To the design office

I buy for a national postal operator that is refitting its parcel sorting halls. Each label station moves a print head in a straight line above the conveyor. For this we need a belt-driven linear axis, mounted level and supplied without a motor. The framework tender covers 300 a year. Bids are scored on price and spares: we aim at €450 each, and belt, guide and bearings must be sizes that several suppliers sell.

The carriage must travel 430 mm between its end stops at 1 m/s. It carries 15 kg, centred, with the centre of mass up to 50 mm above it, and must return to a position within 0.2 mm. Our geared motors give a peak of 8 N m at the shaft, from which we need 335 N in the belt. If the control fails at full speed with the motor still pushing, the stops must halt the load without metal striking metal.

The frames exist. Their brackets hold a 60 x 60 mm section from below, by M5 slot nuts for 6 mm slots in two rows 30 mm apart, and leave both ends free. Our limit switches fit the same slot in a side. The axis may stand 90 mm high and weigh 7 kg, as one fitter lifts it in.

The tooling needs a carriage plate 200 mm long with six M6 threads, two by three, on a 45 mm grid. The switch flag needs two M4 threads 20 mm apart in the plate's side. The motor's bell has four M5 screws on a 70 mm circle, and we turn its spigot to suit. Its coupling grips at least 15 mm of a 14 mm h6 shaft with a 5 mm key. At the other end, a keyed 14 mm shaft must plug in to drive a second axis.

The halls are dry, with paper dust. Fitters must be able to grease the guide and change the belt with the axis in its frame and the motor in place, using hex keys and a grease gun.

---

**335 N from 8 N m**

The motor and the thrust together fix the pulley. 8 N m / 335 N gives a radius of 23.9 mm, which is 150 mm of belt a turn: 30 teeth of 5 mm pitch. With 32 teeth the pull drops to 314 N. At 1 m/s the shaft turns at 400 rpm.

I pretension each run to 340 N, so that neither goes slack at full thrust. The tight run then pulls with less than 340 + 335 = 675 N. The weak place is where the belt's ends are clamped, since only a few teeth fit there. A 16 mm AT5 belt bears about 56 N a tooth, so thirteen teeth hold 728 N. A 10 mm belt would hold 455 N on the same teeth. I take the 16 mm belt, in polyurethane with steel cords, sold by the metre. AT5 pulleys can have the narrow tooth gap for positioning, which suits the 0.2 mm target.

With the carriage taken as 1.1 kg, 335 N accelerates 16.1 kg at 21 m/s².

**Guide and both belt runs in a 60 mm square**

The obvious layout is a stock 60 x 60 profile with a ball rail on top. A low-profile size 15 guide is 24 mm high and the plate needs about 18 mm, so that stands 102 mm high against 90 allowed. The guide has to go inside, and no stock profile has room for it. At 300 a year I need 195 m of section, enough to pay for a die of our own in 6063-T6.

From the underside up, the beam holds the slots, a closed tunnel for the returning belt, a channel for a steel nut strip, the rail's seat at 22 mm, the guide blocks up to 46 mm, and the upper belt run at the foot of a 22 mm wide opening. The plate's top comes out at 80 mm. An extruded floor isn't flat enough for a rail, so the seat is left 0.5 mm shy and milled along its length, with one wall as the datum edge.

One guide block would have to take the load's pitching within its own 40 mm steel body. The load's inertia, 15 x 20.8 = 312 N, acts 73 mm above the belt's cords, which makes 23 N m. Two blocks 70 mm apart turn that into about 330 N up on one and down on the other, light work for this size, rated at about 7.8 kN a block. A saddle joins them, and its 20 mm wide neck rises through the opening to the plate.

**Ends for a motor and a plug-in shaft**

The plug-in shaft sets the bearings. A 14 mm bore with its keyway reaches 9.3 mm from the axis. A 20 mm journal would leave 0.7 mm of wall, a 25 mm one leaves 3.2 mm. I take 6005 bearings, 25 x 47 x 12 mm. They see at most about 1 kN between them and are rated at about 11 kN each, so load doesn't decide their size.

I want one housing for both ends, to save a second piece at this price. It is a slice of a second extrusion, milled. Cast iron would also do, but at some 175 cm³ each, two iron housings add 175 x 2 x 4.5 g = 1.6 kg and take the axis from about 6 to 7.6 kg. A split housing would make the pulley easy to fit but puts a joint through the bearing seats. In one piece, a 47 mm bore runs straight through and both seats are cut in one pass. The pulley's 51 mm flanges can't pass that bore, so the pulley goes in from below and a laser-cut cover closes the pocket.

Outside each circlip groove 3.1 mm of the bore remains, chamfer included, and the motor bell is centred there. The drive shaft, in C45, stands 18 mm proud for the coupling. The pulleys are slices of stock toothed bar in 6061-T6, which saves cutting teeth.

**Tension in the carriage**

Sliding the idler is the usual way to tension a belt. Here it would move the centre of the plug-in shaft with every adjustment and make the two housings differ. I put a tensioner in each end of the plate instead. A toothed clamp lies in a cradle, and a slider pressed on top holds the belt in its teeth. An M5 screw draws all three toward the saddle, 3 mm in or 2 mm out. The two tensioners give 10 mm together, against an estimated stretch of 1.9 mm.

The screw lies 7.6 mm above the belt's cords, so 675 N tilts the tensioner with 5 N m. Its head therefore lies in the plate's groove and its 35 mm tail runs in a tunnel through the saddle, which leaves the screw only a pull. The tunnel's roof is 0.6 mm above the slider's tongue, less than the 1.2 mm tooth height, so no tooth can jump. Clamp, cradle and slider are milled from 6061-T6 bar; moulds or castings would not pay.

**Running into the stops**

Two polyurethane buffers, 10 x 25 mm, sit on each housing's plug inside the beam. They meet the saddle when the plate still has 10 mm to the housing. At 1 m/s the moving mass holds 8 J and the motor adds 2.5 J. With an estimated 380 N/mm a pair, that takes 7.5 mm and peaks at 2.8 kN. Four M5 screws hold each housing; at 6 kN each and a friction of 0.15 they grip with 3.6 kN.

**Assembly and the belt change**

The guide is built on the bench with saddle and nut strip, slid into the beam and screwed down through the opening. Each housing gets its pulley, shaft, spacers, bearings, circlips and buffers, is plugged into the beam and screwed from below. Cradles and clamps go in, then the belt is threaded through the return tunnel. Its end is pushed up behind each pulley from the open underside, and the pocket's round vault turns it over. Sliders, tension screws, plate, lock screws and covers follow.

A belt change repeats the last part with hex keys. The tool must come off first, because it covers the plate's screws. For grease, a hole at mid-length in the side away from the motor lets a needle nozzle reach each block's nipple in turn.

The axis has no cables. The switches sit in a side slot, the motor stands still, and only the print head's own leads need a chain.

**Against the tender**

- Travel: met, 650 - 2 x (18 + 25) - 134 = 430 mm.
- Thrust: met, 335 N in the belt from 8 N m. The guide's friction comes off this at the plate.
- 15 kg at 1 m/s, 50 mm up: guide and drive meet it by calculation. The belt clamps are to be tested, as 728 N against 675 N is a thin reserve and needs all thirteen teeth to share the pull.
- Return within 0.2 mm: to be tested.
- Hard stop: to be tested, as it rests on the buffers' stiffness, and the motor's own rotor adds to the energy and to the pull on the belt clamps. The carriage slows at up to (2800 - 335) / 16.1 = 153 m/s², so the clamps' spare 53 N covers only 0.35 kg of turning mass at the belt. A geared motor probably has more, which calls for longer clamps; I need its inertia from you before release. The stop also lifts one guide block with about 2.6 kN, so the rail screws' hold must be worked out first, and they should be checked after such a stop.
- Height: met, 80 mm.
- Mass: about 6 kg by estimate; the first one must be weighed.
- Slots, plate length and threads, flag, bell circle, shaft end and plug-in bore: met, with slots 30 mm apart, a 200 mm plate, six M6 on 45 mm, two M4 20 mm apart, four M5 on 70 mm, and 14 mm shaft and bore keyed 5 mm. The coupling has 17 mm to grip, short of the chamfer.
- Spares: met. 16 AT5 belt, low-profile size 15 guide and 6005 bearings are catalogue sizes.
- Paper dust: to be tested. The belt leaves 3 mm open on each side and there is no cover strip; the bearings have shields and the blocks end wipers.
- Greasing and belt change in the frame: both are reachable with the ends free below; the threading is to be tried.
- €450: not costed; the pieces must be quoted before we bid. One housing for both ends, two dies and no moulds, stock toothed bar and bought guides serve it.

design.py (build123d, millimetres) builds the pieces and their assembly, and ends with product, the parts list, where each made piece names the folder of its shop programs. Its other words: bodies: what moves as one, the first standing still; joins: how the copies of a body hold; joints: a tree, each at 0 in the pose drawn; flexible: thin and springy; stops: copies that meet at the end of a range; couples: gears, screws, belts and cables; order: each copy with the way it comes from, and how far; show: about six seconds of the product at work; stands: false if it is held, hung or bolted down; mounted: what a wall, door or bench holds; set: formed after fitting; in_place: wound, tied or threaded where it sits; carries: the load of its use; yearly: how many are made in a year; spec: the ratings, loads, sizes and flows of such a product; tools: tool points with their payload.

FILE: design.py
"""Belt-driven linear module 60 x 60 with a 200 plate: x across the beam, y along it, z up from its underside."""
import math

from build123d import *


# Metric coarse threads: pitch, clearance hole, and the head, key and socket depth of ISO 4762
M3, M4, M5, M6 = 3, 4, 5, 6
PITCH = {M3: 0.5, M4: 0.7, M5: 0.8, M6: 1.0}
CLEAR = {M3: 3.4, M4: 4.5, M5: 5.5}
CAP_HEAD = {M4: 7, M5: 8.5}
CAP_KEY = {M4: 3, M5: 4}
CAP_SOCKET = {M4: 2.2, M5: 2.75}
SUNK_HEAD, SUNK_KEY, SUNK_SOCKET, SUNK_LENGTH = 6.72, 2, 1.3, 8  # ISO 10642 M3
LOCK_KEY, LOCK_SOCKET, LOCK_LENGTH = 2, 2, 12  # ISO 4026 M4
COUNTERSINK = 6.9
DRILL_POINT = 140
RUN_OUT = 3  # pitches drilled past a blind thread
LEAD_IN, EDGE_BREAK = 0.5, 0.3

# Beam
BEAM, BEAM_LENGTH, BEAM_CORNER = 60, 650, 2
OPENING = 22
SIDE_SLOT_Z = (18, 48)
MARK_Z, MARK_DEPTH = 30, 0.5
SLOT_MOUTH = 6.2
SLOT_LIP, SLOT_WIDTH, SLOT_SHOULDER, SLOT_DEPTH = 1.8, 11, 3.5, 6.1  # slot 6 of the 20 series, for M5 slot nuts
FOOT_SLOT_X = 15
WALL, WEB, SECTION_FILLET = 3.5, 2.5, 0.4
CHANNEL, CELL_TOP, FLOOR_Z, ROOF_Z = 43, 20.5, 24.5, 57
BAY_Z = (26, 40)
RAIL_Z, RAIL_PLAY, SEAT_STOCK = 22, 0.05, 0.5  # the rail's seat is milled; its wall at +x is the datum edge
STRIP_MOUTH, STRIP_PLAY, STRIP_ROOM = 5, 0.5, 1  # the room below is for the screws' tips
RETURN_WIDTH, RETURN_FLOOR, RETURN_TOP = 19, 12, 12.7  # tunnel of the belt's lower run
CELL = [(11.3, 8.5), (19, 8.5), (23, 4.5), (23, 3.5), (26.5, 3.5), (26.5, 10), (25.5, 10), (21.5, 14),
        (21.5, CELL_TOP), (9, CELL_TOP), (9, 15.2), (11.3, 13.7)]  # hollow in each lower corner
ACCESS_HOLE = 9.2
GREASE_HOLE, GREASE_Z = 8, 33  # in the far wall, for a needle nozzle

# Belt: 16 AT5, polyurethane on steel cords; set to 340 N a run, which stretches it 1.9, so that no run goes slack at full thrust
BELT_WIDTH = 16
BELT_PITCH, BELT_BACK, TOOTH_HEIGHT, TOOTH_TIP, TOOTH_FLANK = 5, 1.5, 1.2, 2.5, 25

# Housing; the customer's motor flange or coupling bell is centred in the mouth of its bore, 47 H7 and 3 deep, and bolted to its side
HOUSING, HOUSING_WIDTH, HOUSING_CHAMFER = 70, 64, 3
FLUTE_WIDTH, FLUTE_DEPTH, FLUTE_SPACING = 14, 1, 25
AXIS_Z = 33
AXIS_Y = (BEAM_LENGTH + HOUSING) / 2
MOTOR_CIRCLE, MOTOR_THREAD = 70, 10  # four M5 on PCD 70, the pattern of a 60 mm servo flange
NOTCH = 9.5  # at the foot of each mouth, under the circlip's gap
POCKET_WIDTH, POCKET_REACH, POCKET_CORNER, VAULT = 26, 28, 6.5, 57
PLUG_WIDTH, PLUG_LENGTH, PLUG_TOP, PLUG_CORNER, PLUG_CHAMFER = CHANNEL - 0.4, 30, ROOF_Z - 1, 2, 1
PLUG_STEP, HORN_LENGTH = 43, 18  # above the step the plug ends in two horns, which carry the buffers
PLUG_SCREW_X, PLUG_SCREW_Y, PLUG_THREAD = 16, (8, 22), 11.5
WINDOW_WIDTH, WINDOW_CORNER, WINDOWS_Z = 23, 4.9, ((5, 15), (PLUG_STEP, BEAM))
COVER_WIDTH, COVER_LENGTH, COVER_THICK, COVER_CORNER, COVER_PLAY = 49, 59.5, 3.04, 5, 0.25
COVER_RECESS, COVER_SCREWS, COVER_THREAD = 3.2, (35, 34), 6.5

# Bearing 6005 and its circlip DIN 472 47 x 1.75
BEARING_BORE, BEARING_OUTSIDE, BEARING_WIDTH = 25, 47, 12
INNER_RING, SHIELD, SHIELD_GAP, SHIELD_STEP, BEARING_EDGE = 32, 41, 0.2, 0.3, 0.6
BEARING_X = 15  # inner face
CLIP_X = BEARING_X + BEARING_WIDTH
CLIP_GROOVE, CLIP_GROOVE_WIDTH, CLIP_THICK = 49.5, 1.85, 1.75
CLIP_BACK, CLIP_TAPER, CLIP_GAP, CLIP_LUG, CLIP_EYE = 4.4, 1, 7, 6.4, 2.5

# Pulley: 30 teeth AT5 to ISO 17396, with the narrow gap for positioning drives; the belt's tooth tips bear on the groove floors
TEETH, PULLEY_OUTSIDE, PULLEY_FACE = 30, 46.5, 18
GROOVE_FLOOR, GROOVE_DEPTH, GROOVE_CORNER, GROOVE_TIP = 2.6, 1.1, 0.4, 0.7
HUB_BORE, HUB_LENGTH = 28, 20
FLANGE_OUTSIDE, FLANGE_SEAT, FLANGE_THICK, FLANGE_PLAY = 51, 40, 1.21, 0.2
FLARE, FLARE_START, FLARE_BEND = 20, 46, 2.5  # leads the belt in from 0.9 further aside
RIM_INSIDE, RIM_OUTSIDE, RIM_THICK = 37, 42, 0.8  # rolled over the flange
SPACER_OUTSIDE, SPACER_BORE, SPACER_LENGTH = 31.5, 28.1, BEARING_X - HUB_LENGTH / 2
FEED = TEETH * BELT_PITCH / 360  # mm of travel a degree
BELT_RADIUS = PULLEY_OUTSIDE / 2 - GROOVE_DEPTH + TOOTH_HEIGHT  # of its face between the teeth
BELT_Z = AXIS_Z + BELT_RADIUS

# Shafts
JOURNAL, SHAFT_END, SHAFT_CHAMFER = BEARING_BORE + 0.01, CLIP_X + 1, 1  # m5
SHAFT_MIDDLE, RELIEF, RELIEF_WIDTH = HUB_BORE - 0.02, 24.4, 2
COUPLING_BORE = 14  # H7, as is the idler's bore
STUB, STUB_END, STUB_FILLET = COUPLING_BORE - 0.01, 50, 0.8  # h6
HUB_KEY, HUB_KEY_SHAFT, HUB_KEY_HUB = (8, 7, 18), 4, 3.3  # DIN 6885 A and its keyway depths
STUB_KEY, STUB_KEY_SHAFT, STUB_KEY_HUB, STUB_KEY_X = (5, 5, 14), 3, 2.3, 40  # DIN 6885 A
STUB_KEYWAY = STUB_KEY[0] - 0.03  # P9, so that the key stays in the bare stub

# Guide: ball rail EGR15U with two blocks EGH15CA
RAIL, RAIL_HEIGHT, RAIL_PITCH, RAIL_HOLES = 15, 12.5, 60, 10
RAIL_LENGTH = BEAM_LENGTH - 2 * PLUG_LENGTH - 1  # the two plugs locate it lengthwise
RAIL_BORE, RAIL_BORE_DEPTH = 7.5, 5.3
RAIL_WAIST, RAIL_WAIST_Z, RAIL_EDGE = 11, (3.5, 5.5, 7.5, 9.5), 1
STRIP_WIDTH, STRIP_THICK, STRIP_TOP = 12, 4, RAIL_Z - WEB
BLOCK_WIDTH, BLOCK_HEIGHT, BLOCK_CLEAR, BLOCK_BODY, BLOCK_LENGTH = 34, 24, 4.5, 39.8, 56.8
BLOCK_HOLES, BLOCK_THREAD, BLOCK_PLAY, BLOCK_CAP_STEP, BLOCK_Y = 26, 6, 0.04, 0.5, 35
NIPPLE_Z, NIPPLE_THREAD, NIPPLE_BODY, NIPPLE_HEAD, NIPPLE_REACH, NIPPLE_TILT = 18.5, 4, 5, 3.5, 7, 15
BLOCK_TOP = RAIL_Z + BLOCK_HEIGHT

# Carriage
CARRIAGE_Y = -55
PLATE_LENGTH, PLATE_WIDTH, PLATE_THICK, PLATE_CORNER, PLATE_Z = 200, 64, 18, 4, 62
LOAD_HOLES = 45  # M6 on a square grid
PLATE_SCREW_Y, PLATE_BORE = (-49, -23, 23, 49), 9.5
LOAD_THREAD, PLATE_BORE_DEPTH = 11, 6.5
NECK, NECK_TOP, SLIDE_PLAY = 20, 70, 0.1
FLAG_Y, FLAG_THREAD = (-10, 10), 8  # two M4 in the far side, for the flag of the customer's limit switches
SADDLE_LENGTH, SADDLE_WIDTH, SADDLE_SHOULDER, SADDLE_SKIRT = 134, 40, 55.5, 3
SKIRT_PLAY = 0.2  # the skirt at +x is the datum edge of both blocks
TUNNEL, TUNNEL_TOP = 16.6, 60.4
SADDLE_HOLE, SADDLE_BORE, SADDLE_BORE_Z = 4.3, 7.5, 51.5

# Belt tensioners, one in each end of the plate. The head lies in the plate's groove and the tail slides in the saddle:
# these two take the belt's tilting moment, 5 N m or 80 N each, so that the tension screw is only pulled.
TENSIONER_LENGTH, TAIL_LENGTH, TAIL_CORNER = 30, 35, 1
TENSIONER_Y = (PLATE_LENGTH - TENSIONER_LENGTH) / 2
TENSION_Z, TENSION_BORE = 64.5, 9
TENSION_BORE_DEPTH, TENSION_THREAD = 5.5, 11.5
WING_WIDTH, WING_LENGTH, WING_CORNER, WING_FILLET = 35, 20, 2, 5
WING_SCREW_X, WING_SCREW_Y = 13.2, (-10, 0)
CRADLE_Z, CRADLE_FLOOR, CRADLE_WING, CRADLE_TOP = BLOCK_TOP, 49.5, 61.5, 66
CLAMP_WIDTH, CLAMP_LENGTH = TUNNEL - 0.2, TENSIONER_LENGTH + TAIL_LENGTH
CLAMP_TEETH = CLAMP_LENGTH // BELT_PITCH  # 13 teeth of 56 N bear 730 N; pretension and full thrust pull with 665 N
CLAMP_DEPTH, CLAMP_CORNER = 1.5, 0.8  # AT5 flanks; deeper than the teeth, as room for what is squeezed
BELT_SQUEEZE = 0.2  # under the slider's head, when its wings seat on the cradle's
PEG, PEG_LENGTH, PEG_PLAY = 8, 3, 0.2
WING_POCKET_Y, WING_POCKET_CORNER = (64, 97), 3.5
SLIDER_Z, SLIDER_TOP = BELT_Z + BELT_BACK - BELT_SQUEEZE, NECK_TOP - SLIDE_PLAY
TONGUE_PLAY = 0.4  # under the tunnel's roof, so that the slider goes in over the thickest belt, unsqueezed
TONGUE_TOP = TUNNEL_TOP - TONGUE_PLAY - BELT_SQUEEZE  # the tunnel's roof backs it, so that no tooth can jump
LOCK_Y, LOCK_Z = 80, (CRADLE_TOP + SLIDER_TOP) / 2  # bears on the middle of the slider's wing

# End stops: a pair (380 N/mm) stops the payload from 1.25 m/s under full thrust, 16 J, in 9 of the 10 that the plate has to the housing;
# from higher speeds the machine's limit switches must brake first. Plug, beam and cradle stand round each buffer, so that it can't buckle.
BUFFER, BUFFER_LENGTH, BUFFER_STUD, BUFFER_THREAD, BUFFER_X, BUFFER_Z = 10, 25, 8, 9.5, 16, 50.5
STROKE = BEAM_LENGTH - 2 * (HORN_LENGTH + BUFFER_LENGTH) - SADDLE_LENGTH
TRAVEL = (-STROKE / 2 - CARRIAGE_Y, STROKE / 2 - CARRIAGE_Y)

SIDES = (-1, 1)
RAIL_SCREWS = [(k - (RAIL_HOLES - 1) / 2) * RAIL_PITCH for k in range(RAIL_HOLES)]
PLUG_SCREWS = [(s * PLUG_SCREW_X, HOUSING / 2 + y) for y in PLUG_SCREW_Y for s in SIDES]
BEAM_SCREWS = [(x, end * (AXIS_Y - y)) for end in SIDES for x, y in PLUG_SCREWS]
COVER_HOLES = [(s * COVER_SCREWS[0] / 2, t * COVER_SCREWS[1] / 2) for s in SIDES for t in SIDES]
BLOCK_SCREWS = [(s * BLOCK_HOLES / 2, t * BLOCK_HOLES / 2) for t in SIDES for s in SIDES]
SADDLE_SCREWS = [(x, end * BLOCK_Y + y) for end in SIDES for x, y in BLOCK_SCREWS]
LOAD_SCREWS = [(s * LOAD_HOLES / 2, k * LOAD_HOLES) for s in SIDES for k in (-1, 0, 1)]
WING_SCREWS = [(s * WING_SCREW_X, y) for s in SIDES for y in WING_SCREW_Y]
MOTOR_HOLES = [(s * MOTOR_CIRCLE / math.sqrt(8), AXIS_Z + t * MOTOR_CIRCLE / math.sqrt(8)) for s in SIDES for t in SIDES]
CLAMP_GROOVES = [(k - (CLAMP_TEETH - 1) / 2) * BELT_PITCH - TAIL_LENGTH / 2 for k in range(CLAMP_TEETH)]
ON = (Align.CENTER, Align.CENTER, Align.MIN)
UNDER = (Align.CENTER, Align.CENTER, Align.MAX)


def tan(degrees):
    return math.tan(math.radians(degrees))


def both_sides(half):
    """A whole outline from its right half."""
    return half + [(-x, y) for x, y in reversed(half)]


def circles(part, d):
    """The round edges of that diameter, from below upward."""
    return part.edges().filter_by(GeomType.CIRCLE).filter_by(lambda edge: math.isclose(2 * edge.radius, d)).sort_by(Axis.Z)


def blind_thread(d, depth):
    """A blind tapped hole from z = 0 downward: thread, run-out and drill point."""
    core, floor = (d - PITCH[d]) / 2, depth + RUN_OUT * PITCH[d]
    with BuildPart() as hole:
        with BuildSketch(Plane.XZ):
            Polygon((0, 0), (0, -floor - core / tan(DRILL_POINT / 2)), (core, -floor), (core, -depth), (d / 2, -depth), (d / 2, 0), align=None)
        revolve(axis=Axis.Z)
    return hole.part


def beam_section():
    """The extruded section, in x and z."""
    mouth, wide = SLOT_MOUTH / 2, SLOT_WIDTH / 2
    slot = both_sides([(mouth, 0), (mouth, SLOT_LIP), (wide, SLOT_LIP), (wide, SLOT_SHOULDER), (wide - SLOT_DEPTH + SLOT_SHOULDER, SLOT_DEPTH)])
    strip, seat, bay = (STRIP_WIDTH + STRIP_PLAY) / 2, RAIL / 2 - SEAT_STOCK, BEAM / 2 - WALL
    channel = both_sides([
        (strip, STRIP_TOP - STRIP_THICK - STRIP_ROOM), (strip, STRIP_TOP), (STRIP_MOUTH / 2, STRIP_TOP), (STRIP_MOUTH / 2, RAIL_Z + SEAT_STOCK),
        (seat, RAIL_Z + SEAT_STOCK), (seat, FLOOR_Z - SEAT_STOCK - LEAD_IN), (RAIL / 2 + LEAD_IN, FLOOR_Z),
        (CHANNEL / 2, FLOOR_Z), (CHANNEL / 2, BAY_Z[0]), (bay, BAY_Z[0]), (bay, BAY_Z[1]),
        (CHANNEL / 2, BAY_Z[1]), (CHANNEL / 2, ROOF_Z), (OPENING / 2, ROOF_Z), (OPENING / 2, BEAM)])
    tunnel = both_sides([(RETURN_FLOOR / 2, WALL), (RETURN_WIDTH / 2, WALL + (RETURN_WIDTH - RETURN_FLOOR) / 2), (RETURN_WIDTH / 2, RETURN_TOP)])
    with BuildSketch() as section:
        Rectangle(BEAM, BEAM, align=(Align.CENTER, Align.MIN))
        with Locations(*[Location((s * BEAM / 2, z), s * 90) for s in SIDES for z in SIDE_SLOT_Z], *[(s * FOOT_SLOT_X, 0) for s in SIDES]):
            Polygon(*slot, align=None, mode=Mode.SUBTRACT)
        for hollow in (channel, tunnel, CELL, [(-x, z) for x, z in reversed(CELL)]):
            Polygon(*hollow, align=None, mode=Mode.SUBTRACT)
        middle = (0, BEAM / 2, 0)
        fillet(section.vertices().sort_by_distance(middle)[:-4], SECTION_FILLET)
        fillet(section.vertices().sort_by_distance(middle)[-4:], BEAM_CORNER)
        with Locations(*[(s * BEAM / 2, MARK_Z) for s in SIDES]):
            RegularPolygon(MARK_DEPTH, 4, mode=Mode.SUBTRACT)
    return section.sketch


def make_beam():
    with BuildPart() as beam:
        extrude(Plane.XZ * beam_section(), BEAM_LENGTH / 2, both=True)
        # Seat of the rail
        with Locations((-RAIL_PLAY / 2, 0, RAIL_Z)):
            Box(RAIL + RAIL_PLAY, BEAM_LENGTH, FLOOR_Z - RAIL_Z, align=ON, mode=Mode.SUBTRACT)
        # The housing screws bear under the channel's floor and are driven from below
        with Locations(*BEAM_SCREWS):
            Cylinder(ACCESS_HOLE / 2, CELL_TOP, align=ON, mode=Mode.SUBTRACT)
            Cylinder(CLEAR[M5] / 2, FLOOR_Z, align=ON, mode=Mode.SUBTRACT)
        with Locations(Location((0, 0, GREASE_Z), (0, -90, 0))):
            Cylinder(GREASE_HOLE / 2, BEAM / 2, align=ON, mode=Mode.SUBTRACT)
    return beam.part


def flutes():
    """The shallow flutes of the housing's top and outer end, in y and z about the middle of its section."""
    half = FLUTE_WIDTH / 2
    with BuildSketch() as cuts:
        for s in SIDES:
            with Locations((s * FLUTE_SPACING / 2, HOUSING / 2), Location((-HOUSING / 2, s * FLUTE_SPACING / 2), 90)):
                Polygon(*both_sides([(half - FLUTE_DEPTH, -FLUTE_DEPTH), (half, 0)]), align=None)
    return cuts.sketch


def make_housing():
    """Origin on the underside, below the pulley axis; the plug points to +y."""
    face = HOUSING / 2
    with BuildPart() as housing:
        Box(HOUSING_WIDTH, HOUSING, HOUSING, align=ON)
        chamfer(housing.edges().filter_by(Axis.X), HOUSING_CHAMFER)
        with Locations((0, 0, AXIS_Z)):
            Cylinder(BEARING_OUTSIDE / 2, HOUSING_WIDTH, rotation=(0, 90, 0), mode=Mode.SUBTRACT)
        chamfer([e for side in housing.faces().filter_by(Axis.X) for e in side.edges()], LEAD_IN)
        extrude(Plane.YZ * flutes().moved(Pos(0, face)), HOUSING_WIDTH / 2, both=True, mode=Mode.SUBTRACT)
        with Locations(*[(s * (CLIP_X + CLIP_GROOVE_WIDTH / 2), 0, AXIS_Z) for s in SIDES]):
            Cylinder(CLIP_GROOVE / 2, CLIP_GROOVE_WIDTH, rotation=(0, 90, 0), mode=Mode.SUBTRACT)
        with Locations(*[Location((s * CLIP_X, 0, AXIS_Z - BEARING_OUTSIDE / 2), (0, s * 90, 0)) for s in SIDES]):
            Cylinder(NOTCH / 2, HOUSING_WIDTH / 2 - CLIP_X, align=ON, mode=Mode.SUBTRACT)
        with Locations(*[Location((HOUSING_WIDTH / 2, y, z), (0, 90, 0)) for y, z in MOTOR_HOLES]):
            add(blind_thread(M5, MOTOR_THREAD), mode=Mode.SUBTRACT)
        # Plug that locates the housing in the beam's channel
        for top, length in ((PLUG_TOP, HORN_LENGTH), (PLUG_STEP, PLUG_LENGTH)):
            with BuildSketch(Plane.XZ.offset(-face)):
                with Locations((0, (FLOOR_Z + top) / 2)):
                    RectangleRounded(PLUG_WIDTH, top - FLOOR_Z, PLUG_CORNER)
            extrude(amount=-length)
        chamfer(housing.faces().sort_by(Axis.Y)[-1].edges(), PLUG_CHAMFER)
        # Pulley pocket and its cover's recess, from below; the round vault leads the belt's end over the pulley to the upper window
        with BuildSketch():
            RectangleRounded(POCKET_WIDTH, 2 * POCKET_REACH, POCKET_CORNER)
        extrude(amount=AXIS_Z, mode=Mode.SUBTRACT)
        with BuildSketch():
            RectangleRounded(POCKET_WIDTH, POCKET_REACH, POCKET_CORNER, align=(Align.CENTER, Align.MIN))
        extrude(amount=AXIS_Z + POCKET_REACH, mode=Mode.SUBTRACT)
        with Locations((0, 0, AXIS_Z)):
            Cylinder(VAULT / 2, POCKET_WIDTH, rotation=(0, 90, 0), mode=Mode.SUBTRACT)
        with BuildSketch():
            RectangleRounded(COVER_WIDTH + 2 * COVER_PLAY, COVER_LENGTH + 2 * COVER_PLAY, COVER_CORNER + COVER_PLAY)
        extrude(amount=COVER_RECESS, mode=Mode.SUBTRACT)
        chamfer(housing.faces().sort_by(Axis.Z)[0].inner_wires()[0].edges(), LEAD_IN)
        # Windows for both runs of the belt
        with BuildSketch(Plane.XZ.offset(POCKET_CORNER - POCKET_REACH)):
            for low, high in WINDOWS_Z:
                with Locations((0, (low + high) / 2)):
                    RectangleRounded(WINDOW_WIDTH, high - low, WINDOW_CORNER)
        extrude(amount=-HOUSING, mode=Mode.SUBTRACT)
        with Locations(*[Location((x, y, FLOOR_Z), (180, 0, 0)) for x, y in PLUG_SCREWS]):
            add(blind_thread(M5, PLUG_THREAD), mode=Mode.SUBTRACT)
        with Locations(*[Location((x, y, COVER_RECESS), (180, 0, 0)) for x, y in COVER_HOLES]):
            add(blind_thread(M3, COVER_THREAD), mode=Mode.SUBTRACT)
        with Locations(*[Location((s * BUFFER_X, face + HORN_LENGTH, BUFFER_Z), (-90, 0, 0)) for s in SIDES]):
            add(blind_thread(M4, BUFFER_THREAD), mode=Mode.SUBTRACT)
    return housing.part


def make_cover():
    """Closes the pulley pocket"""
    with BuildPart() as cover:
        with BuildSketch():
            RectangleRounded(COVER_WIDTH, COVER_LENGTH, COVER_CORNER)
        extrude(amount=COVER_THICK)
        with Locations(*[(x, y, COVER_THICK) for x, y in COVER_HOLES]):
            CounterSinkHole(CLEAR[M3] / 2, COUNTERSINK / 2, counter_sink_angle=90)
    return cover.part


def toothed_section():
    """The section of AT5 toothed bar, with a groove on +x."""
    floor, mouth = PULLEY_OUTSIDE / 2 - GROOVE_DEPTH, GROOVE_FLOOR / 2 + GROOVE_DEPTH * tan(TOOTH_FLANK)
    with BuildSketch() as section:
        Circle(PULLEY_OUTSIDE / 2)
        with PolarLocations(floor, TEETH):
            Polygon((0, GROOVE_FLOOR / 2), (0, -GROOVE_FLOOR / 2), (GROOVE_DEPTH, -mouth), (GROOVE_DEPTH, mouth), align=None, mode=Mode.SUBTRACT)
        fillet(section.vertices().sort_by_distance((0, 0, 0))[:2 * TEETH], GROOVE_CORNER)
        fillet(section.vertices().sort_by_distance((0, 0, 0))[-2 * TEETH:], GROOVE_TIP)
    return section.sketch


def make_pulley():
    """Axis along z, keyway toward +x; both rims are rolled over the flanges."""
    seat = PULLEY_FACE / 2 + FLANGE_THICK
    with BuildPart() as pulley:
        with BuildSketch(Plane.XZ):
            half = [(HUB_BORE / 2, HUB_LENGTH / 2 - LEAD_IN), (HUB_BORE / 2 + LEAD_IN, HUB_LENGTH / 2), (RIM_INSIDE / 2, HUB_LENGTH / 2),
                    (RIM_INSIDE / 2, seat + RIM_THICK), (RIM_OUTSIDE / 2, seat + RIM_THICK), (RIM_OUTSIDE / 2, seat),
                    (FLANGE_SEAT / 2, seat)]
            Polygon(*half, *[(r, -z) for r, z in reversed(half)], align=None)
        revolve(axis=Axis.Z)
        with BuildSketch():
            add(toothed_section())
            Circle(RIM_INSIDE / 2, mode=Mode.SUBTRACT)
        extrude(amount=PULLEY_FACE / 2, both=True)
        with BuildSketch():
            Rectangle(HUB_BORE / 2 + HUB_KEY_HUB, HUB_KEY[0], align=(Align.MIN, Align.CENTER))
        extrude(amount=HUB_LENGTH / 2, both=True, mode=Mode.SUBTRACT)
    return pulley.part


def make_flange():
    """The face on z = 0 lies toward the belt."""
    hole, knee, rim = (FLANGE_SEAT + FLANGE_PLAY) / 2, FLARE_START / 2, FLANGE_OUTSIDE / 2
    lip = Vector(rim, (rim - knee) * tan(FLARE))
    inner_knee = Vector(knee - FLANGE_THICK * tan(FLARE / 2), FLANGE_THICK)
    with BuildPart() as flange:
        with BuildSketch(Plane.XZ) as section:
            Polygon((hole, 0), (knee, 0), lip, lip + Vector(0, FLANGE_THICK).rotate(Axis.Z, FLARE), inner_knee, (hole, FLANGE_THICK), align=None)
            fillet(section.vertices().sort_by_distance(inner_knee)[0], FLARE_BEND)
            fillet(section.vertices().sort_by_distance((knee, 0, 0))[0], FLARE_BEND + FLANGE_THICK)
        revolve(axis=Axis.Z)
    return flange.part


def make_spacer():
    with BuildPart() as spacer:
        Cylinder(SPACER_OUTSIDE / 2, SPACER_LENGTH, align=ON)
        Hole(SPACER_BORE / 2)
        chamfer(spacer.edges().filter_by(GeomType.CIRCLE), EDGE_BREAK)
    return spacer.part


def shaft_body():
    """What both shafts share: pulley seat with its keyway toward +x, reliefs and journals; axis along z."""
    width, _, length = HUB_KEY
    with BuildPart() as shaft:
        with BuildSketch(Plane.XZ):
            half = [(0, SHAFT_END), (JOURNAL / 2 - SHAFT_CHAMFER, SHAFT_END), (JOURNAL / 2, SHAFT_END - SHAFT_CHAMFER),
                    (JOURNAL / 2, BEARING_X + RELIEF_WIDTH), (RELIEF / 2, BEARING_X + RELIEF_WIDTH), (RELIEF / 2, BEARING_X),
                    (SHAFT_MIDDLE / 2 - EDGE_BREAK, BEARING_X), (SHAFT_MIDDLE / 2, BEARING_X - EDGE_BREAK)]
            Polygon(*half, *[(r, -z) for r, z in reversed(half)], align=None)
        revolve(axis=Axis.Z)
        with BuildSketch(Plane.YZ.offset(HUB_BORE / 2 - HUB_KEY_SHAFT)):
            SlotOverall(length, width, rotation=90)
        extrude(amount=HUB_KEY_SHAFT, mode=Mode.SUBTRACT)
    return shaft.part


def make_drive_shaft():
    with BuildPart() as shaft:
        add(shaft_body())
        Cylinder(STUB / 2, STUB_END, align=ON)
        fillet(circles(shaft, STUB)[0], STUB_FILLET)
        chamfer(shaft.edges().sort_by(Axis.Z)[-1], SHAFT_CHAMFER)
        with BuildSketch(Plane.YZ.offset(STUB / 2 - STUB_KEY_SHAFT)):
            with Locations((0, STUB_KEY_X)):
                SlotOverall(STUB_KEY[2], STUB_KEYWAY, rotation=90)
        extrude(amount=STUB_KEY_SHAFT, mode=Mode.SUBTRACT)
    return shaft.part


def make_idler_shaft():
    """Hollow, for a plug-in shaft to a second axis or an encoder."""
    with BuildPart() as shaft:
        add(shaft_body())
        Hole(COUPLING_BORE / 2)
        chamfer(circles(shaft, COUPLING_BORE), SHAFT_CHAMFER)
        Box(COUPLING_BORE / 2 + STUB_KEY_HUB, STUB_KEY[0], 2 * SHAFT_END, align=(Align.MAX, Align.CENTER, Align.CENTER), mode=Mode.SUBTRACT)
    return shaft.part


def make_nut_strip():
    with BuildPart() as strip:
        Box(STRIP_WIDTH, RAIL_LENGTH, STRIP_THICK, align=UNDER)
        with Locations(*[(0, y) for y in RAIL_SCREWS]):
            Hole(M4 / 2)
    return strip.part


def make_saddle():
    """Origin on the seat of the guide blocks; the tunnel under the neck takes the tensioners' tails, and its rebate guides their cradles."""
    shoulder, top = SADDLE_SHOULDER - BLOCK_TOP, NECK_TOP - BLOCK_TOP
    seat = (BLOCK_WIDTH + SKIRT_PLAY) / 2
    with BuildPart() as saddle:
        with BuildSketch(Plane.XZ):
            Polygon(*both_sides([(SADDLE_WIDTH / 2, -SADDLE_SKIRT), (SADDLE_WIDTH / 2, shoulder), (NECK / 2, shoulder),
                                 (NECK / 2, top - LEAD_IN), (NECK / 2 - LEAD_IN, top)]), align=None)
            with Locations((-SKIRT_PLAY / 2, 0)):
                Polygon(*both_sides([(seat + LEAD_IN, -SADDLE_SKIRT), (seat, LEAD_IN - SADDLE_SKIRT), (seat, 0)]), align=None, mode=Mode.SUBTRACT)
            for width, roof in ((TUNNEL, TUNNEL_TOP), (NECK + SLIDE_PLAY, CRADLE_FLOOR + SLIDE_PLAY)):
                Rectangle(width, roof - BLOCK_TOP, align=(Align.CENTER, Align.MIN), mode=Mode.SUBTRACT)
        extrude(amount=SADDLE_LENGTH / 2, both=True)
        with Locations(*[(x, y, top) for x, y in SADDLE_SCREWS]):
            CounterBoreHole(SADDLE_HOLE / 2, SADDLE_BORE / 2, NECK_TOP - SADDLE_BORE_Z)
        with Locations(*[(0, y, top) for y in PLATE_SCREW_Y]):
            Hole(M5 / 2)
        with Locations(*[Location((0, end * SADDLE_LENGTH / 2, TENSION_Z - BLOCK_TOP), (-end * 90, 0, 0)) for end in SIDES]):
            add(blind_thread(M5, TENSION_THREAD), mode=Mode.SUBTRACT)
    return saddle.part


def make_plate():
    """Origin in the middle of the underside."""
    near, far = WING_POCKET_Y
    with BuildPart() as plate:
        with BuildSketch():
            RectangleRounded(PLATE_WIDTH, PLATE_LENGTH, PLATE_CORNER)
        extrude(amount=PLATE_THICK)
        # Groove for the saddle's neck and the tensioners
        with BuildSketch():
            Rectangle(NECK + SLIDE_PLAY, PLATE_LENGTH)
            with Locations(*[(0, end * (near + far) / 2) for end in SIDES]):
                RectangleRounded(WING_WIDTH + 2 * SLIDE_PLAY, far - near, WING_POCKET_CORNER)
        extrude(amount=NECK_TOP - PLATE_Z, mode=Mode.SUBTRACT)
        underside, _, top = plate.faces().filter_by(Axis.Z).group_by(Axis.Z)
        chamfer(underside.edges() + top.edges(), LEAD_IN)
        with Locations(*[(0, y, PLATE_THICK) for y in PLATE_SCREW_Y]):
            CounterBoreHole(CLEAR[M5] / 2, PLATE_BORE / 2, PLATE_BORE_DEPTH)
        with Locations(*[(x, y, PLATE_THICK) for x, y in LOAD_SCREWS]):
            add(blind_thread(M6, LOAD_THREAD), mode=Mode.SUBTRACT)
        with Locations(*[Location((0, end * LOCK_Y, LOCK_Z - PLATE_Z), (0, -90, 0)) for end in SIDES]):
            Cylinder(M4 / 2, PLATE_WIDTH / 2, align=ON, mode=Mode.SUBTRACT)
        with Locations(*[Location((-PLATE_WIDTH / 2, y, PLATE_THICK / 2), (0, -90, 0)) for y in FLAG_Y]):
            add(blind_thread(M4, FLAG_THREAD), mode=Mode.SUBTRACT)
    return plate.part


def wing_outline():
    """Plan of a tensioner's head as (x, y, corner radius), anticlockwise: wings toward the saddle, the narrow nose toward +y."""
    end = TENSIONER_LENGTH / 2
    half = [(WING_WIDTH / 2, -end, WING_CORNER), (WING_WIDTH / 2, WING_LENGTH - end, WING_CORNER), (NECK / 2, WING_LENGTH - end, WING_FILLET), (NECK / 2, end, 0)]
    return half + [(-x, y, r) for x, y, r in reversed(half)]


def wings():
    with BuildSketch() as plan:
        Polygon(*[(x, y) for x, y, _ in wing_outline()], align=None)
        for x, y, radius in wing_outline():
            if radius:
                fillet(plan.vertices().sort_by_distance((x, y, 0))[0], radius)
    return plan.sketch


def tail_outline(width):
    """Plan of what runs through head and tail, as (x, y), anticlockwise; the tail's corners are its lead-in."""
    nose, end = TENSIONER_LENGTH / 2, TENSIONER_LENGTH / 2 - CLAMP_LENGTH
    return both_sides([(width / 2 - TAIL_CORNER, end), (width / 2, end + TAIL_CORNER), (width / 2, nose)])


def make_cradle():
    """Carries the toothed clamp under the belt; its tail slides on the guide block, in the saddle's rebate. Origin on its floor"""
    top = CRADLE_TOP - CRADLE_FLOOR
    with BuildPart() as cradle:
        with BuildSketch():
            Polygon(*tail_outline(NECK), align=None)
        extrude(amount=CRADLE_Z - CRADLE_FLOOR)
        chamfer(cradle.edges().group_by(Axis.Y)[0].filter_by(Axis.X).sort_by(Axis.Z)[0], LEAD_IN)
        Box(NECK, TENSIONER_LENGTH, top, align=ON)
        extrude(Plane.XY.offset(top) * wings(), CRADLE_WING - CRADLE_TOP)
        Box(TUNNEL, TENSIONER_LENGTH, top, align=ON, mode=Mode.SUBTRACT)
        chamfer(cradle.edges().group_by(Axis.Z)[-1].filter_by(Axis.Y).sort_by(SortBy.LENGTH)[-2:], LEAD_IN)
        Hole(PEG / 2)
        with Locations(*WING_SCREWS):
            Hole(M3 / 2)
    return cradle.part


def make_belt_clamp():
    """Grips thirteen teeth of a belt end; its peg takes the pull into the cradle"""
    height = BELT_Z - CRADLE_FLOOR
    with BuildSketch() as groove:
        Polygon(*both_sides([(TOOTH_TIP / 2 + (TOOTH_HEIGHT - depth) * tan(TOOTH_FLANK), -depth) for depth in (CLAMP_DEPTH, 0)]), align=None)
        fillet(groove.vertices().group_by(Axis.Y)[0], CLAMP_CORNER)
    with BuildPart() as clamp:
        with BuildSketch():
            Polygon(*tail_outline(CLAMP_WIDTH), align=None)
        extrude(amount=height)
        with BuildSketch(Plane.YZ):
            with Locations(*[(y, height) for y in CLAMP_GROOVES]):
                add(groove.sketch)
        extrude(amount=CLAMP_WIDTH / 2, both=True, mode=Mode.SUBTRACT)
        Cylinder((PEG - PEG_PLAY) / 2, PEG_LENGTH, align=UNDER)
        chamfer(clamp.edges().sort_by(Axis.Z)[0], LEAD_IN)
    return clamp.part


def make_tension_slider():
    """Presses the belt into its clamp, and is drawn toward the saddle by the tension screw; origin under its head."""
    height = SLIDER_TOP - SLIDER_Z
    with BuildPart() as slider:
        with BuildSketch():
            Polygon(*tail_outline(CLAMP_WIDTH), align=None)
        extrude(amount=TONGUE_TOP - SLIDER_Z)
        chamfer(slider.edges().group_by(Axis.Z)[0], LEAD_IN)
        # Only the head squeezes the belt; the relieved tongue lies flat on its back
        with Locations((0, -(TENSIONER_LENGTH + TAIL_LENGTH) / 2)):
            Box(CLAMP_WIDTH, TAIL_LENGTH, BELT_SQUEEZE, align=ON, mode=Mode.SUBTRACT)
        with Locations((0, 0, height)):
            Box(CLAMP_WIDTH, TENSIONER_LENGTH, SLIDER_TOP - TONGUE_TOP, align=UNDER)
        extrude(Plane.XY.offset(height) * wings(), CRADLE_TOP - SLIDER_TOP)
        with Locations(*[(x, y, height) for x, y in WING_SCREWS]):
            CounterSinkHole(CLEAR[M3] / 2, COUNTERSINK / 2, counter_sink_angle=90)
        with Locations(Location((0, TENSIONER_LENGTH / 2, TENSION_Z - SLIDER_Z), (-90, 0, 0))):
            CounterBoreHole(CLEAR[M5] / 2, TENSION_BORE / 2, TENSION_BORE_DEPTH)
    return slider.part


def make_belt():
    """Cut to length; its two ends, which stop in the two clamps, are drawn joined through the saddle"""
    radius, base = BELT_RADIUS, TOOTH_TIP / 2 + (TOOTH_HEIGHT + BELT_BACK / 2) * tan(TOOTH_FLANK)
    run = [(k + 0.5) * BELT_PITCH - AXIS_Y for k in range(round(2 * AXIS_Y / BELT_PITCH))]
    wrap = [(k + 0.5) * 360 / TEETH for k in range(TEETH // 2)]
    with BuildPart() as belt:
        with BuildSketch(Plane.YZ):
            SlotCenterToCenter(2 * AXIS_Y, 2 * (radius + BELT_BACK))
            SlotCenterToCenter(2 * AXIS_Y, 2 * radius, mode=Mode.SUBTRACT)
            with Locations(*[Location((0, 0), half) * place for half in (0, 180)
                             for place in [Location((y, 0)) for y in run] + [Location((AXIS_Y, 0), -angle) for angle in wrap]]):
                Polygon(*both_sides([(TOOTH_TIP / 2, radius - TOOTH_HEIGHT), (base, radius + BELT_BACK / 2)]), align=None)
        extrude(amount=BELT_WIDTH / 2, both=True)
    return belt.part


def rail_outline(play=0):
    side, waist = RAIL / 2 + play, RAIL_WAIST / 2 + play
    return both_sides([(side - LEAD_IN, 0), (side, LEAD_IN), *zip((side, waist, waist, side), RAIL_WAIST_Z),
                       (side, RAIL_HEIGHT + play - RAIL_EDGE), (side - RAIL_EDGE, RAIL_HEIGHT + play)])


def make_rail():
    with BuildPart() as rail:
        with BuildSketch(Plane.XZ):
            Polygon(*rail_outline(), align=None)
        extrude(amount=RAIL_LENGTH / 2, both=True)
        with Locations(*[(0, y, RAIL_HEIGHT) for y in RAIL_SCREWS]):
            CounterBoreHole(CLEAR[M4] / 2, RAIL_BORE / 2, RAIL_BORE_DEPTH)
    return rail.part


def make_guide_block():
    """Steel body between two ball-return caps with wipers; origin on the rail's foot, reference side toward +x, a grease port in each end."""
    with BuildPart() as block:
        with Locations((0, 0, BLOCK_CLEAR)):
            Box(BLOCK_WIDTH, BLOCK_BODY, BLOCK_HEIGHT - BLOCK_CLEAR, align=ON)
            chamfer(block.edges().filter_by(Axis.Y), LEAD_IN)
            Box(BLOCK_WIDTH - 2 * BLOCK_CAP_STEP, BLOCK_LENGTH, BLOCK_HEIGHT - BLOCK_CLEAR - BLOCK_CAP_STEP, align=ON)
        with BuildSketch(Plane.XZ):
            Polygon(*rail_outline(BLOCK_PLAY), align=None)
        extrude(amount=BLOCK_LENGTH / 2, both=True, mode=Mode.SUBTRACT)
        with Locations(*[(x, y, BLOCK_HEIGHT) for x, y in BLOCK_SCREWS], *[Location((0, end * BLOCK_LENGTH / 2, NIPPLE_Z), (-end * 90, 0, 0)) for end in SIDES]):
            Cylinder(M4 / 2, BLOCK_THREAD, align=UNDER, mode=Mode.SUBTRACT)
    return block.part


def make_grease_nipple():
    """An elbow: thread toward -z, head toward -x."""
    with BuildPart() as nipple:
        Box(NIPPLE_BODY, NIPPLE_BODY, NIPPLE_BODY, align=ON)
        with Locations(Location((0, 0, NIPPLE_BODY / 2), (0, -90, 0))):
            Cylinder(NIPPLE_HEAD / 2, NIPPLE_REACH, align=ON)
        fillet(nipple.edges().sort_by(Axis.X)[0], NIPPLE_HEAD / 4)
        Cylinder(M4 / 2, NIPPLE_THREAD, align=UNDER)
    return nipple.part


def make_bearing_inner():
    with BuildPart() as ring:
        Cylinder(INNER_RING / 2, BEARING_WIDTH, align=ON)
        Hole(BEARING_BORE / 2)
        chamfer(circles(ring, BEARING_BORE), BEARING_EDGE)
    return ring.part


def make_bearing_outer():
    """One solid with its balls and both shields"""
    with BuildPart() as ring:
        Cylinder(BEARING_OUTSIDE / 2, BEARING_WIDTH, align=ON)
        chamfer(ring.edges().filter_by(GeomType.CIRCLE), BEARING_EDGE)
        with Locations((0, 0, 0), (0, 0, BEARING_WIDTH)):
            Cylinder(SHIELD / 2, 2 * SHIELD_STEP, mode=Mode.SUBTRACT)
        Hole((INNER_RING + SHIELD_GAP) / 2)
    return ring.part


def make_circlip():
    """As it sits in its groove, the gap toward +x."""
    eye = CLIP_GROOVE / 2 - CLIP_LUG / 2 - CLIP_TAPER / 2
    lug = math.degrees(math.asin((CLIP_GAP + CLIP_LUG - CLIP_TAPER) / 2 / eye))
    with BuildPart() as clip:
        with BuildSketch():
            Circle(CLIP_GROOVE / 2)
            with Locations((CLIP_TAPER, 0)):
                Circle(CLIP_GROOVE / 2 - CLIP_BACK + CLIP_TAPER, mode=Mode.SUBTRACT)
            with PolarLocations(eye, 2, -lug, 4 * lug):
                Circle(CLIP_LUG / 2)
                Circle(CLIP_EYE / 2, mode=Mode.SUBTRACT)
            Rectangle(CLIP_GROOVE, CLIP_GAP, align=(Align.MIN, Align.CENTER), mode=Mode.SUBTRACT)
        extrude(amount=CLIP_THICK)
    return clip.part


def parallel_key(width, height, length):
    """Its foot on x = 0, its length along z."""
    with BuildPart() as key:
        with BuildSketch(Plane.YZ):
            SlotOverall(length, width, rotation=90)
        extrude(amount=height)
        chamfer(key.faces().filter_by(Axis.X).edges(), EDGE_BREAK)
    return key.part


def make_pulley_key():
    return parallel_key(*HUB_KEY)


def make_stub_key():
    return parallel_key(*STUB_KEY)


def make_buffer():
    with BuildPart() as buffer:
        Cylinder(BUFFER / 2, BUFFER_LENGTH, align=ON)
        fillet(buffer.edges().sort_by(Axis.Z)[-1], LEAD_IN)
        Cylinder(M4 / 2, BUFFER_STUD, align=UNDER)
    return buffer.part


def hex_socket(key, top, depth):
    with BuildPart() as socket:
        with BuildSketch(Plane.XY.offset(top)):
            RegularPolygon(key / 2, 6, major_radius=False)
        extrude(amount=-depth)
    return socket.part


def make_cap_screw(d, length):
    with BuildPart() as screw:
        Cylinder(CAP_HEAD[d] / 2, d, align=ON)
        Cylinder(d / 2, length, align=UNDER)
        ends = screw.edges().filter_by(GeomType.CIRCLE).sort_by(Axis.Z)
        chamfer([ends[0], ends[-1]], d / 10)
        add(hex_socket(CAP_KEY[d], d, CAP_SOCKET[d]), mode=Mode.SUBTRACT)
    return screw.part


def make_sunk_screw():
    with BuildPart() as screw:
        Cone(M3 / 2, SUNK_HEAD / 2, (SUNK_HEAD - M3) / 2, align=UNDER)
        Cylinder(M3 / 2, SUNK_LENGTH, align=UNDER)
        chamfer(screw.edges().sort_by(Axis.Z)[0], EDGE_BREAK)
        add(hex_socket(SUNK_KEY, 0, SUNK_SOCKET), mode=Mode.SUBTRACT)
    return screw.part


def make_lock_screw():
    with BuildPart() as screw:
        Cylinder(M4 / 2, LOCK_LENGTH, align=UNDER)
        chamfer(screw.edges().sort_by(Axis.Z)[0], LEAD_IN)
        add(hex_socket(LOCK_KEY, 0, LOCK_SOCKET), mode=Mode.SUBTRACT)
    return screw.part

if __name__ == "__main__":
    housing, cover, pulley, flange, spacer = make_housing(), make_cover(), make_pulley(), make_flange(), make_spacer()
    inner, outer, circlip, pulley_key = make_bearing_inner(), make_bearing_outer(), make_circlip(), make_pulley_key()
    block, nipple, buffer = make_guide_block(), make_grease_nipple(), make_buffer()
    cradle, clamp, slider = make_cradle(), make_belt_clamp(), make_tension_slider()
    m4x10, m4x14, m5x12, m5x35 = make_cap_screw(M4, 10), make_cap_screw(M4, 14), make_cap_screw(M5, 12), make_cap_screw(M5, 35)
    sunk, lock = make_sunk_screw(), make_lock_screw()

    down = Rot(180, 0, 0)
    ends = [Pos(0, -AXIS_Y, 0), Pos(0, AXIS_Y, 0) * Rot(0, 0, 180)]
    axles = [Plane((0, end * AXIS_Y, AXIS_Z), x_dir=(0, -end, 0), z_dir=(1, 0, 0)).location for end in SIDES]  # keyways toward the beam
    walls = [axle * Rot(turn, 0, 0) for axle in axles for turn in (180, 0)]
    mouths = [Plane((s * CLIP_X, end * AXIS_Y, AXIS_Z), x_dir=(0, 0, -1), z_dir=(s, 0, 0)).location for end in SIDES for s in SIDES]
    carriage = Pos(0, CARRIAGE_Y, 0)
    noses = [carriage * Rot(0, 0, turn) for turn in (180, 0)]
    head_sink = (COUNTERSINK - SUNK_HEAD) / 2

    assembly = Compound(children=[
        Location((0, 0, 0)) * make_beam(),  # Beam-1
        Location((0, 0, STRIP_TOP)) * make_nut_strip(),  # Nut strip-1
        Location((0, 0, RAIL_Z)) * make_rail(),  # Rail-1
        *[Pos(0, y, RAIL_Z + RAIL_HEIGHT - RAIL_BORE_DEPTH) * m4x14 for y in RAIL_SCREWS],  # Rail screw
        *[end * housing for end in ends],  # Housing
        *[Pos(x, y, CELL_TOP) * down * m5x12 for x, y in BEAM_SCREWS],  # Housing screw
        *[end * Pos(0, 0, COVER_RECESS) * down * cover for end in ends],  # Cover
        *[end * Pos(x, y, COVER_RECESS - COVER_THICK + head_sink) * down * sunk for end in ends for x, y in COVER_HOLES],  # Cover screw
        *[end * Pos(s * BUFFER_X, HOUSING / 2 + HORN_LENGTH, BUFFER_Z) * Rot(-90, 0, 0) * buffer for end in ends for s in SIDES],  # Buffer
        axles[0] * make_drive_shaft(),  # Drive shaft-1
        axles[1] * make_idler_shaft(),  # Idler shaft-1
        axles[0] * Pos(STUB / 2 - STUB_KEY_SHAFT, 0, STUB_KEY_X) * make_stub_key(),  # Stub key-1
        *[axle * Pos(HUB_BORE / 2 - HUB_KEY_SHAFT, 0, 0) * pulley_key for axle in axles],  # Pulley key
        *[axle * pulley for axle in axles],  # Pulley
        *[wall * Pos(0, 0, PULLEY_FACE / 2) * flange for wall in walls],  # Flange
        *[wall * Pos(0, 0, HUB_LENGTH / 2) * spacer for wall in walls],  # Spacer
        *[wall * Pos(0, 0, BEARING_X) * inner for wall in walls],  # Bearing inner ring
        *[wall * Pos(0, 0, BEARING_X) * outer for wall in walls],  # Bearing outer ring
        *[mouth * circlip for mouth in mouths],  # Circlip
        Location((0, 0, AXIS_Z)) * make_belt(),  # Belt-1
        *[carriage * Pos(0, end * BLOCK_Y, RAIL_Z) * block for end in SIDES],  # Guide block
        *[carriage * Pos(0, end * (BLOCK_Y + BLOCK_LENGTH / 2), RAIL_Z + NIPPLE_Z) * Rot(0, -NIPPLE_TILT, 0) * Rot(-end * 90, 0, 0) * nipple for end in SIDES],  # Grease nipple
        carriage * Pos(0, 0, BLOCK_TOP) * make_saddle(),  # Saddle-1
        *[carriage * Pos(x, y, SADDLE_BORE_Z) * m4x10 for x, y in SADDLE_SCREWS],  # Block screw
        *[nose * Pos(0, TENSIONER_Y, CRADLE_FLOOR) * cradle for nose in noses],  # Cradle
        *[nose * Pos(0, TENSIONER_Y, CRADLE_FLOOR) * clamp for nose in noses],  # Belt clamp
        *[nose * Pos(0, TENSIONER_Y, SLIDER_Z) * slider for nose in noses],  # Tension slider
        *[nose * Pos(x, TENSIONER_Y + y, SLIDER_TOP - head_sink) * sunk for nose in noses for x, y in WING_SCREWS],  # Clamp screw
        *[nose * Pos(0, PLATE_LENGTH / 2 - TENSION_BORE_DEPTH, TENSION_Z) * Rot(-90, 0, 0) * m5x35 for nose in noses],  # Tension screw
        carriage * Pos(0, 0, PLATE_Z) * make_plate(),  # Plate-1
        *[carriage * Pos(0, y, PLATE_Z + PLATE_THICK - PLATE_BORE_DEPTH) * m5x12 for y in PLATE_SCREW_Y],  # Plate screw
        *[carriage * Pos(-WING_WIDTH / 2 - LOCK_LENGTH, end * LOCK_Y, LOCK_Z) * Rot(0, -90, 0) * lock for end in SIDES],  # Lock screw
    ])


def copies(name, last, first=1):
    return [f"{name}-{k}" for k in range(first, last + 1)]


def thread(d, start, end, male=False):
    return {"male": male, "d": d, "pitch": PITCH[d], "from": list(start), "to": list(end)}


def put(names, way, travel):
    return {"put": names, "from": way, "travel": travel}


def slide_in(name, end):
    """Down through the top opening beside that end of the saddle, then tail first into its tunnel."""
    return {"put": [name], "path": [[0, end * TAIL_LENGTH, 0], [0, 0, 30]]}


def pulley_unit(k, shaft):
    """Steps that build end k: flanges on the pulley, the pulley in from below, then shaft, spacers, bearings and circlips."""
    near, far = 2 * k, 2 * k - 1
    steps = [{"put": [f"Housing-{k}"]},
             {"group": f"pulley {k}", "steps": [{"put": [f"Pulley-{k}"]}, put([f"Flange-{near}"], RIGHT, 10), put([f"Flange-{far}"], LEFT, 10)]},
             put([f"@pulley {k}"], BELOW, 65),
             {"group": f"shaft {k}", "steps": [{"put": [shaft]}, put([f"Pulley key-{k}"], FAR if k == 1 else NEAR, 10)]},
             put([f"@shaft {k}"], RIGHT, 65)]
    for n, way in ((near, RIGHT), (far, LEFT)):
        steps += [put([f"Spacer-{n}"], way, 45), put([f"Bearing inner ring-{n}", f"Bearing outer ring-{n}"], way, 40), put([f"Circlip-{n}"], way, 30)]
    return {"group": f"end {k}", "steps": steps + [put(copies("Buffer", near, far), FAR if k == 1 else NEAR, 15)]}


RIGHT, LEFT, FAR, NEAR, ABOVE, BELOW = [1, 0, 0], [-1, 0, 0], [0, 1, 0], [0, -1, 0], [0, 0, 1], [0, 0, -1]
BLACK, GUIDE = "#262628 anodised", f"ball rail guide, rail EGR15U {RAIL_LENGTH} long with two blocks EGH15CA"
ALUMINIUM, EXTRUSION = "aluminium 6061-T6", "aluminium 6063-T6"
PAYLOAD, THRUST, TORQUE = 15, 335, 8  # kg, N, N m at the stub

# The module is sold bare: it has no motor, brake, switch, supply or cable.
# Every screw, stud and nipple is set with medium-strength threadlocker.
product = {
    "name": "Belt-driven linear module 60 x 60, 200 plate",
    "yearly": 300,
    "pieces": {
        "Beam": {"folder": "beam", "material": EXTRUSION, "finish": "aluminium"},
        "Housing": {"folder": "housing", "material": EXTRUSION, "finish": BLACK},
        "Cover": {"folder": "cover", "material": "aluminium 5052-H32", "finish": BLACK},
        "Plate": {"folder": "plate", "material": ALUMINIUM, "finish": BLACK},
        "Saddle": {"folder": "saddle", "material": ALUMINIUM, "finish": "aluminium"},
        "Cradle": {"folder": "cradle", "material": ALUMINIUM, "finish": "aluminium"},
        "Belt clamp": {"folder": "belt_clamp", "material": ALUMINIUM, "finish": "aluminium"},
        "Tension slider": {"folder": "tension_slider", "material": ALUMINIUM, "finish": "aluminium"},
        "Nut strip": {"folder": "nut_strip", "material": "mild steel S235", "finish": "zinc steel"},
        "Pulley": {"folder": "pulley", "material": ALUMINIUM, "finish": "aluminium", "set": True},
        "Flange": {"folder": "flange", "material": "steel DC01", "finish": "zinc steel"},
        "Spacer": {"folder": "spacer", "material": "mild steel S235", "finish": "blackened steel"},
        "Drive shaft": {"folder": "drive_shaft", "material": "steel C45", "finish": "blackened steel"},
        "Idler shaft": {"folder": "idler_shaft", "material": "steel C45", "finish": "blackened steel"},
        "Belt": {"bought": "timing belt 16 AT5, polyurethane with steel cords, cut to 1520", "material": "TPU", "finish": "black rubber", "grams": 82},
        "Rail": {"bought": GUIDE, "material": "hardened shaft steel", "finish": "steel", "grams": 725},  # rail steel, hardened at its tracks
        "Guide block": {"bought": GUIDE, "material": "bearing steel 100Cr6", "finish": "steel", "grams": 150,  # its caps and wipers are plastic and rubber
                        "threads": [thread(M4, (x, y, BLOCK_HEIGHT), (x, y, BLOCK_HEIGHT - BLOCK_THREAD)) for x, y in BLOCK_SCREWS]
                        + [thread(M4, (0, end * BLOCK_LENGTH / 2, NIPPLE_Z), (0, end * (BLOCK_LENGTH / 2 - BLOCK_THREAD), NIPPLE_Z)) for end in SIDES]},
        "Grease nipple": {"bought": "elbow grease nipple M4", "material": "mild steel S235", "finish": "zinc steel", "grams": 1,
                          "threads": [thread(M4, (0, 0, 0), (0, 0, -NIPPLE_THREAD), male=True)]},
        "Bearing inner ring": {"bought": "BEARING 6005", "finish": "steel"},
        "Bearing outer ring": {"bought": "BEARING 6005", "finish": "steel"},
        "Circlip": {"bought": "circlip DIN 472 47x1.75", "material": "spring steel", "finish": "zinc steel", "grams": 6, "flexible": True},
        "Pulley key": {"bought": "parallel key DIN 6885 A 8x7x18", "material": "steel C45", "finish": "steel", "grams": 7},
        "Stub key": {"bought": "parallel key DIN 6885 A 5x5x14", "material": "steel C45", "finish": "blackened steel", "grams": 3},
        "Buffer": {"bought": "polyurethane buffer 10x25, 95 Shore A, with M4x8 stud", "material": "TPU", "finish": "black rubber", "grams": 4,  # its stud is steel
                   "threads": [thread(M4, (0, 0, 0), (0, 0, -BUFFER_STUD), male=True)]},
        "Rail screw": {"bought": "ISO4762 M4x14", "finish": "blackened steel"},
        "Block screw": {"bought": "ISO4762 M4x10", "finish": "blackened steel"},
        "Housing screw": {"bought": "ISO4762 M5x12", "finish": "blackened steel"},
        "Plate screw": {"bought": "ISO4762 M5x12", "finish": "blackened steel"},
        "Tension screw": {"bought": "ISO4762 M5x35", "finish": "blackened steel"},
        "Clamp screw": {"bought": "ISO10642 M3x8", "finish": "blackened steel"},
        "Cover screw": {"bought": "ISO10642 M3x8", "finish": "blackened steel"},
        "Lock screw": {"bought": "ISO4026 M4x12", "finish": "blackened steel"},
    },
    "bodies": {
        "frame": ["Beam-1"],
        "drive pulley": ["Drive shaft-1", "Stub key-1", "Pulley key-1", "Pulley-1", *copies("Flange", 2), *copies("Spacer", 2), *copies("Bearing inner ring", 2)],
        "idler pulley": ["Idler shaft-1", "Pulley key-2", "Pulley-2", *copies("Flange", 4, 3), *copies("Spacer", 4, 3), *copies("Bearing inner ring", 4, 3)],
        # Each tensioner slides 3 in and 2 out on its screw; with the belt tensioned it is locked 1 inside the plate's end. Both are drawn flush and listed as fast
        "carriage": ["Plate-1", "Saddle-1", *copies("Block screw", 8), *copies("Clamp screw", 8), *copies("Plate screw", 4),
                     *[c for name in ("Guide block", "Grease nipple", "Cradle", "Belt clamp", "Tension slider", "Tension screw", "Lock screw") for c in copies(name, 2)]],
    },
    "joins": [
        *[[f"Pulley-{(k + 1) // 2}", f"Flange-{k}", "stake"] for k in range(1, 5)],
        *[[f"Bearing inner ring-{k}", "Drive shaft-1" if k < 3 else "Idler shaft-1", "press"] for k in range(1, 5)],
        *[[f"Circlip-{k}", f"Housing-{(k + 1) // 2}", "snap"] for k in range(1, 5)],
        ["Stub key-1", "Drive shaft-1", "press"],  # a light fit that holds it until the coupling is on
    ],
    "joints": [
        {"name": "drive", "type": "hinge", "on": "frame", "moves": "drive pulley", "at": [0, -AXIS_Y, AXIS_Z], "axis": LEFT, "range": [t / FEED for t in TRAVEL]},
        {"name": "idler", "type": "hinge", "on": "frame", "moves": "idler pulley", "at": [0, AXIS_Y, AXIS_Z], "axis": LEFT},
        {"name": "travel", "type": "slide", "on": "frame", "moves": "carriage", "at": [0, CARRIAGE_Y, RAIL_Z + RAIL_HEIGHT], "axis": FAR, "range": list(TRAVEL)},
    ],
    "couples": [
        {"follows": "idler", "drive": "drive", "ratio": 1, "between": ["Pulley-2", "Pulley-1"], "belt": "Belt-1"},
        # The belt draws the carriage each way by one clamp, straight from the drive pulley or round the idler; the second way is named
        {"follows": "travel", "drive": "idler", "ratio": FEED, "between": ["Belt clamp-2", "Pulley-2"], "belt": "Belt-1"},
    ],
    "stops": [{"joint": "travel", "at": TRAVEL[0], "between": ["Saddle-1", "Buffer-1"]},  # two buffers meet at each end; one is named
              {"joint": "travel", "at": TRAVEL[1], "between": ["Saddle-1", "Buffer-3"]}],
    "tools": [{"on": "Plate-1", "at": [0, CARRIAGE_Y, PLATE_Z + PLATE_THICK], "payload_kg": PAYLOAD}],
    "carries": [{"on": ["Plate-1"], "newtons": 10 * PAYLOAD}],
    "stands": False,  # it lies steady by itself, but works bolted down
    "mounted": ["Beam-1"],  # by slot nuts, which lead the thrust into the machine's frame
    "order": [
        {"put": ["Beam-1"]},
        # The guide is built on the bench: the strip hangs loose on the rail's screws, and the block screws are tightened with both blocks on the rail
        {"group": "guide", "steps": [{"put": ["Rail-1"]}, put(copies("Rail screw", RAIL_HOLES), ABOVE, 25), put(["Nut strip-1"], BELOW, 10),
                                     put(["Guide block-1"], NEAR, 250), put(["Guide block-2"], FAR, 360),
                                     put(["Grease nipple-1"], NEAR, 10), put(["Grease nipple-2"], FAR, 10),
                                     put(["Saddle-1"], ABOVE, 10), put(copies("Block screw", 8), ABOVE, 30)]},
        put(["@guide"], NEAR, BEAM_LENGTH),  # the rail is pulled down against its datum edge through the top opening, the saddle run aside
        pulley_unit(1, "Drive shaft-1"),
        put(["@end 1"], NEAR, 50),
        pulley_unit(2, "Idler shaft-1"),
        put(["@end 2"], FAR, 50),
        put(copies("Housing screw", 8), BELOW, 40),
        *[{"group": f"jaw {k}", "steps": [{"put": [f"Cradle-{k}"]}, put([f"Belt clamp-{k}"], ABOVE, 20)]} for k in (1, 2)],
        slide_in("@jaw 1", -1),
        slide_in("@jaw 2", 1),
        # The belt goes through the return tunnel; from the open underside of each housing its end is pushed up behind the pulley, and the vault turns it
        {"put": ["Belt-1"], "in_place": "threaded"},
        slide_in("Tension slider-1", -1),
        slide_in("Tension slider-2", 1),
        put(copies("Clamp screw", 8), ABOVE, 15),
        put(["Tension screw-1"], NEAR, 45),
        put(["Tension screw-2"], FAR, 45),
        put(["Plate-1"], ABOVE, 20),
        put(copies("Plate screw", 4), ABOVE, 25),
        put(copies("Lock screw", 2), LEFT, 20),
        put(copies("Cover", 2), BELOW, 10),
        put(copies("Cover screw", 8), BELOW, 15),
        put(["Stub key-1"], FAR, 8),
    ],
    "show": [{"move": {"drive": TRAVEL[1] / FEED}, "seconds": 1.6}, {"move": {"drive": TRAVEL[0] / FEED}, "seconds": 2.2},
             {"move": {"drive": -CARRIAGE_Y / FEED}, "seconds": 1.3}, {"move": {"drive": 0}, "seconds": 0.9}],
    "spec": {
        "size": [None, BEAM_LENGTH + 2 * HOUSING, PLATE_Z + PLATE_THICK],
        "grams": 6000,
        "work": [{"drive": "drive", "by": "motor", "out": "travel", "travel": STROKE, "newtons": THRUST}],  # the customer's motor
        "loads": [{"joint": "drive", "newton_metres": TORQUE}],
        "mates": [["Housing-1", f"PCD {MOTOR_CIRCLE}"]],
    },
}
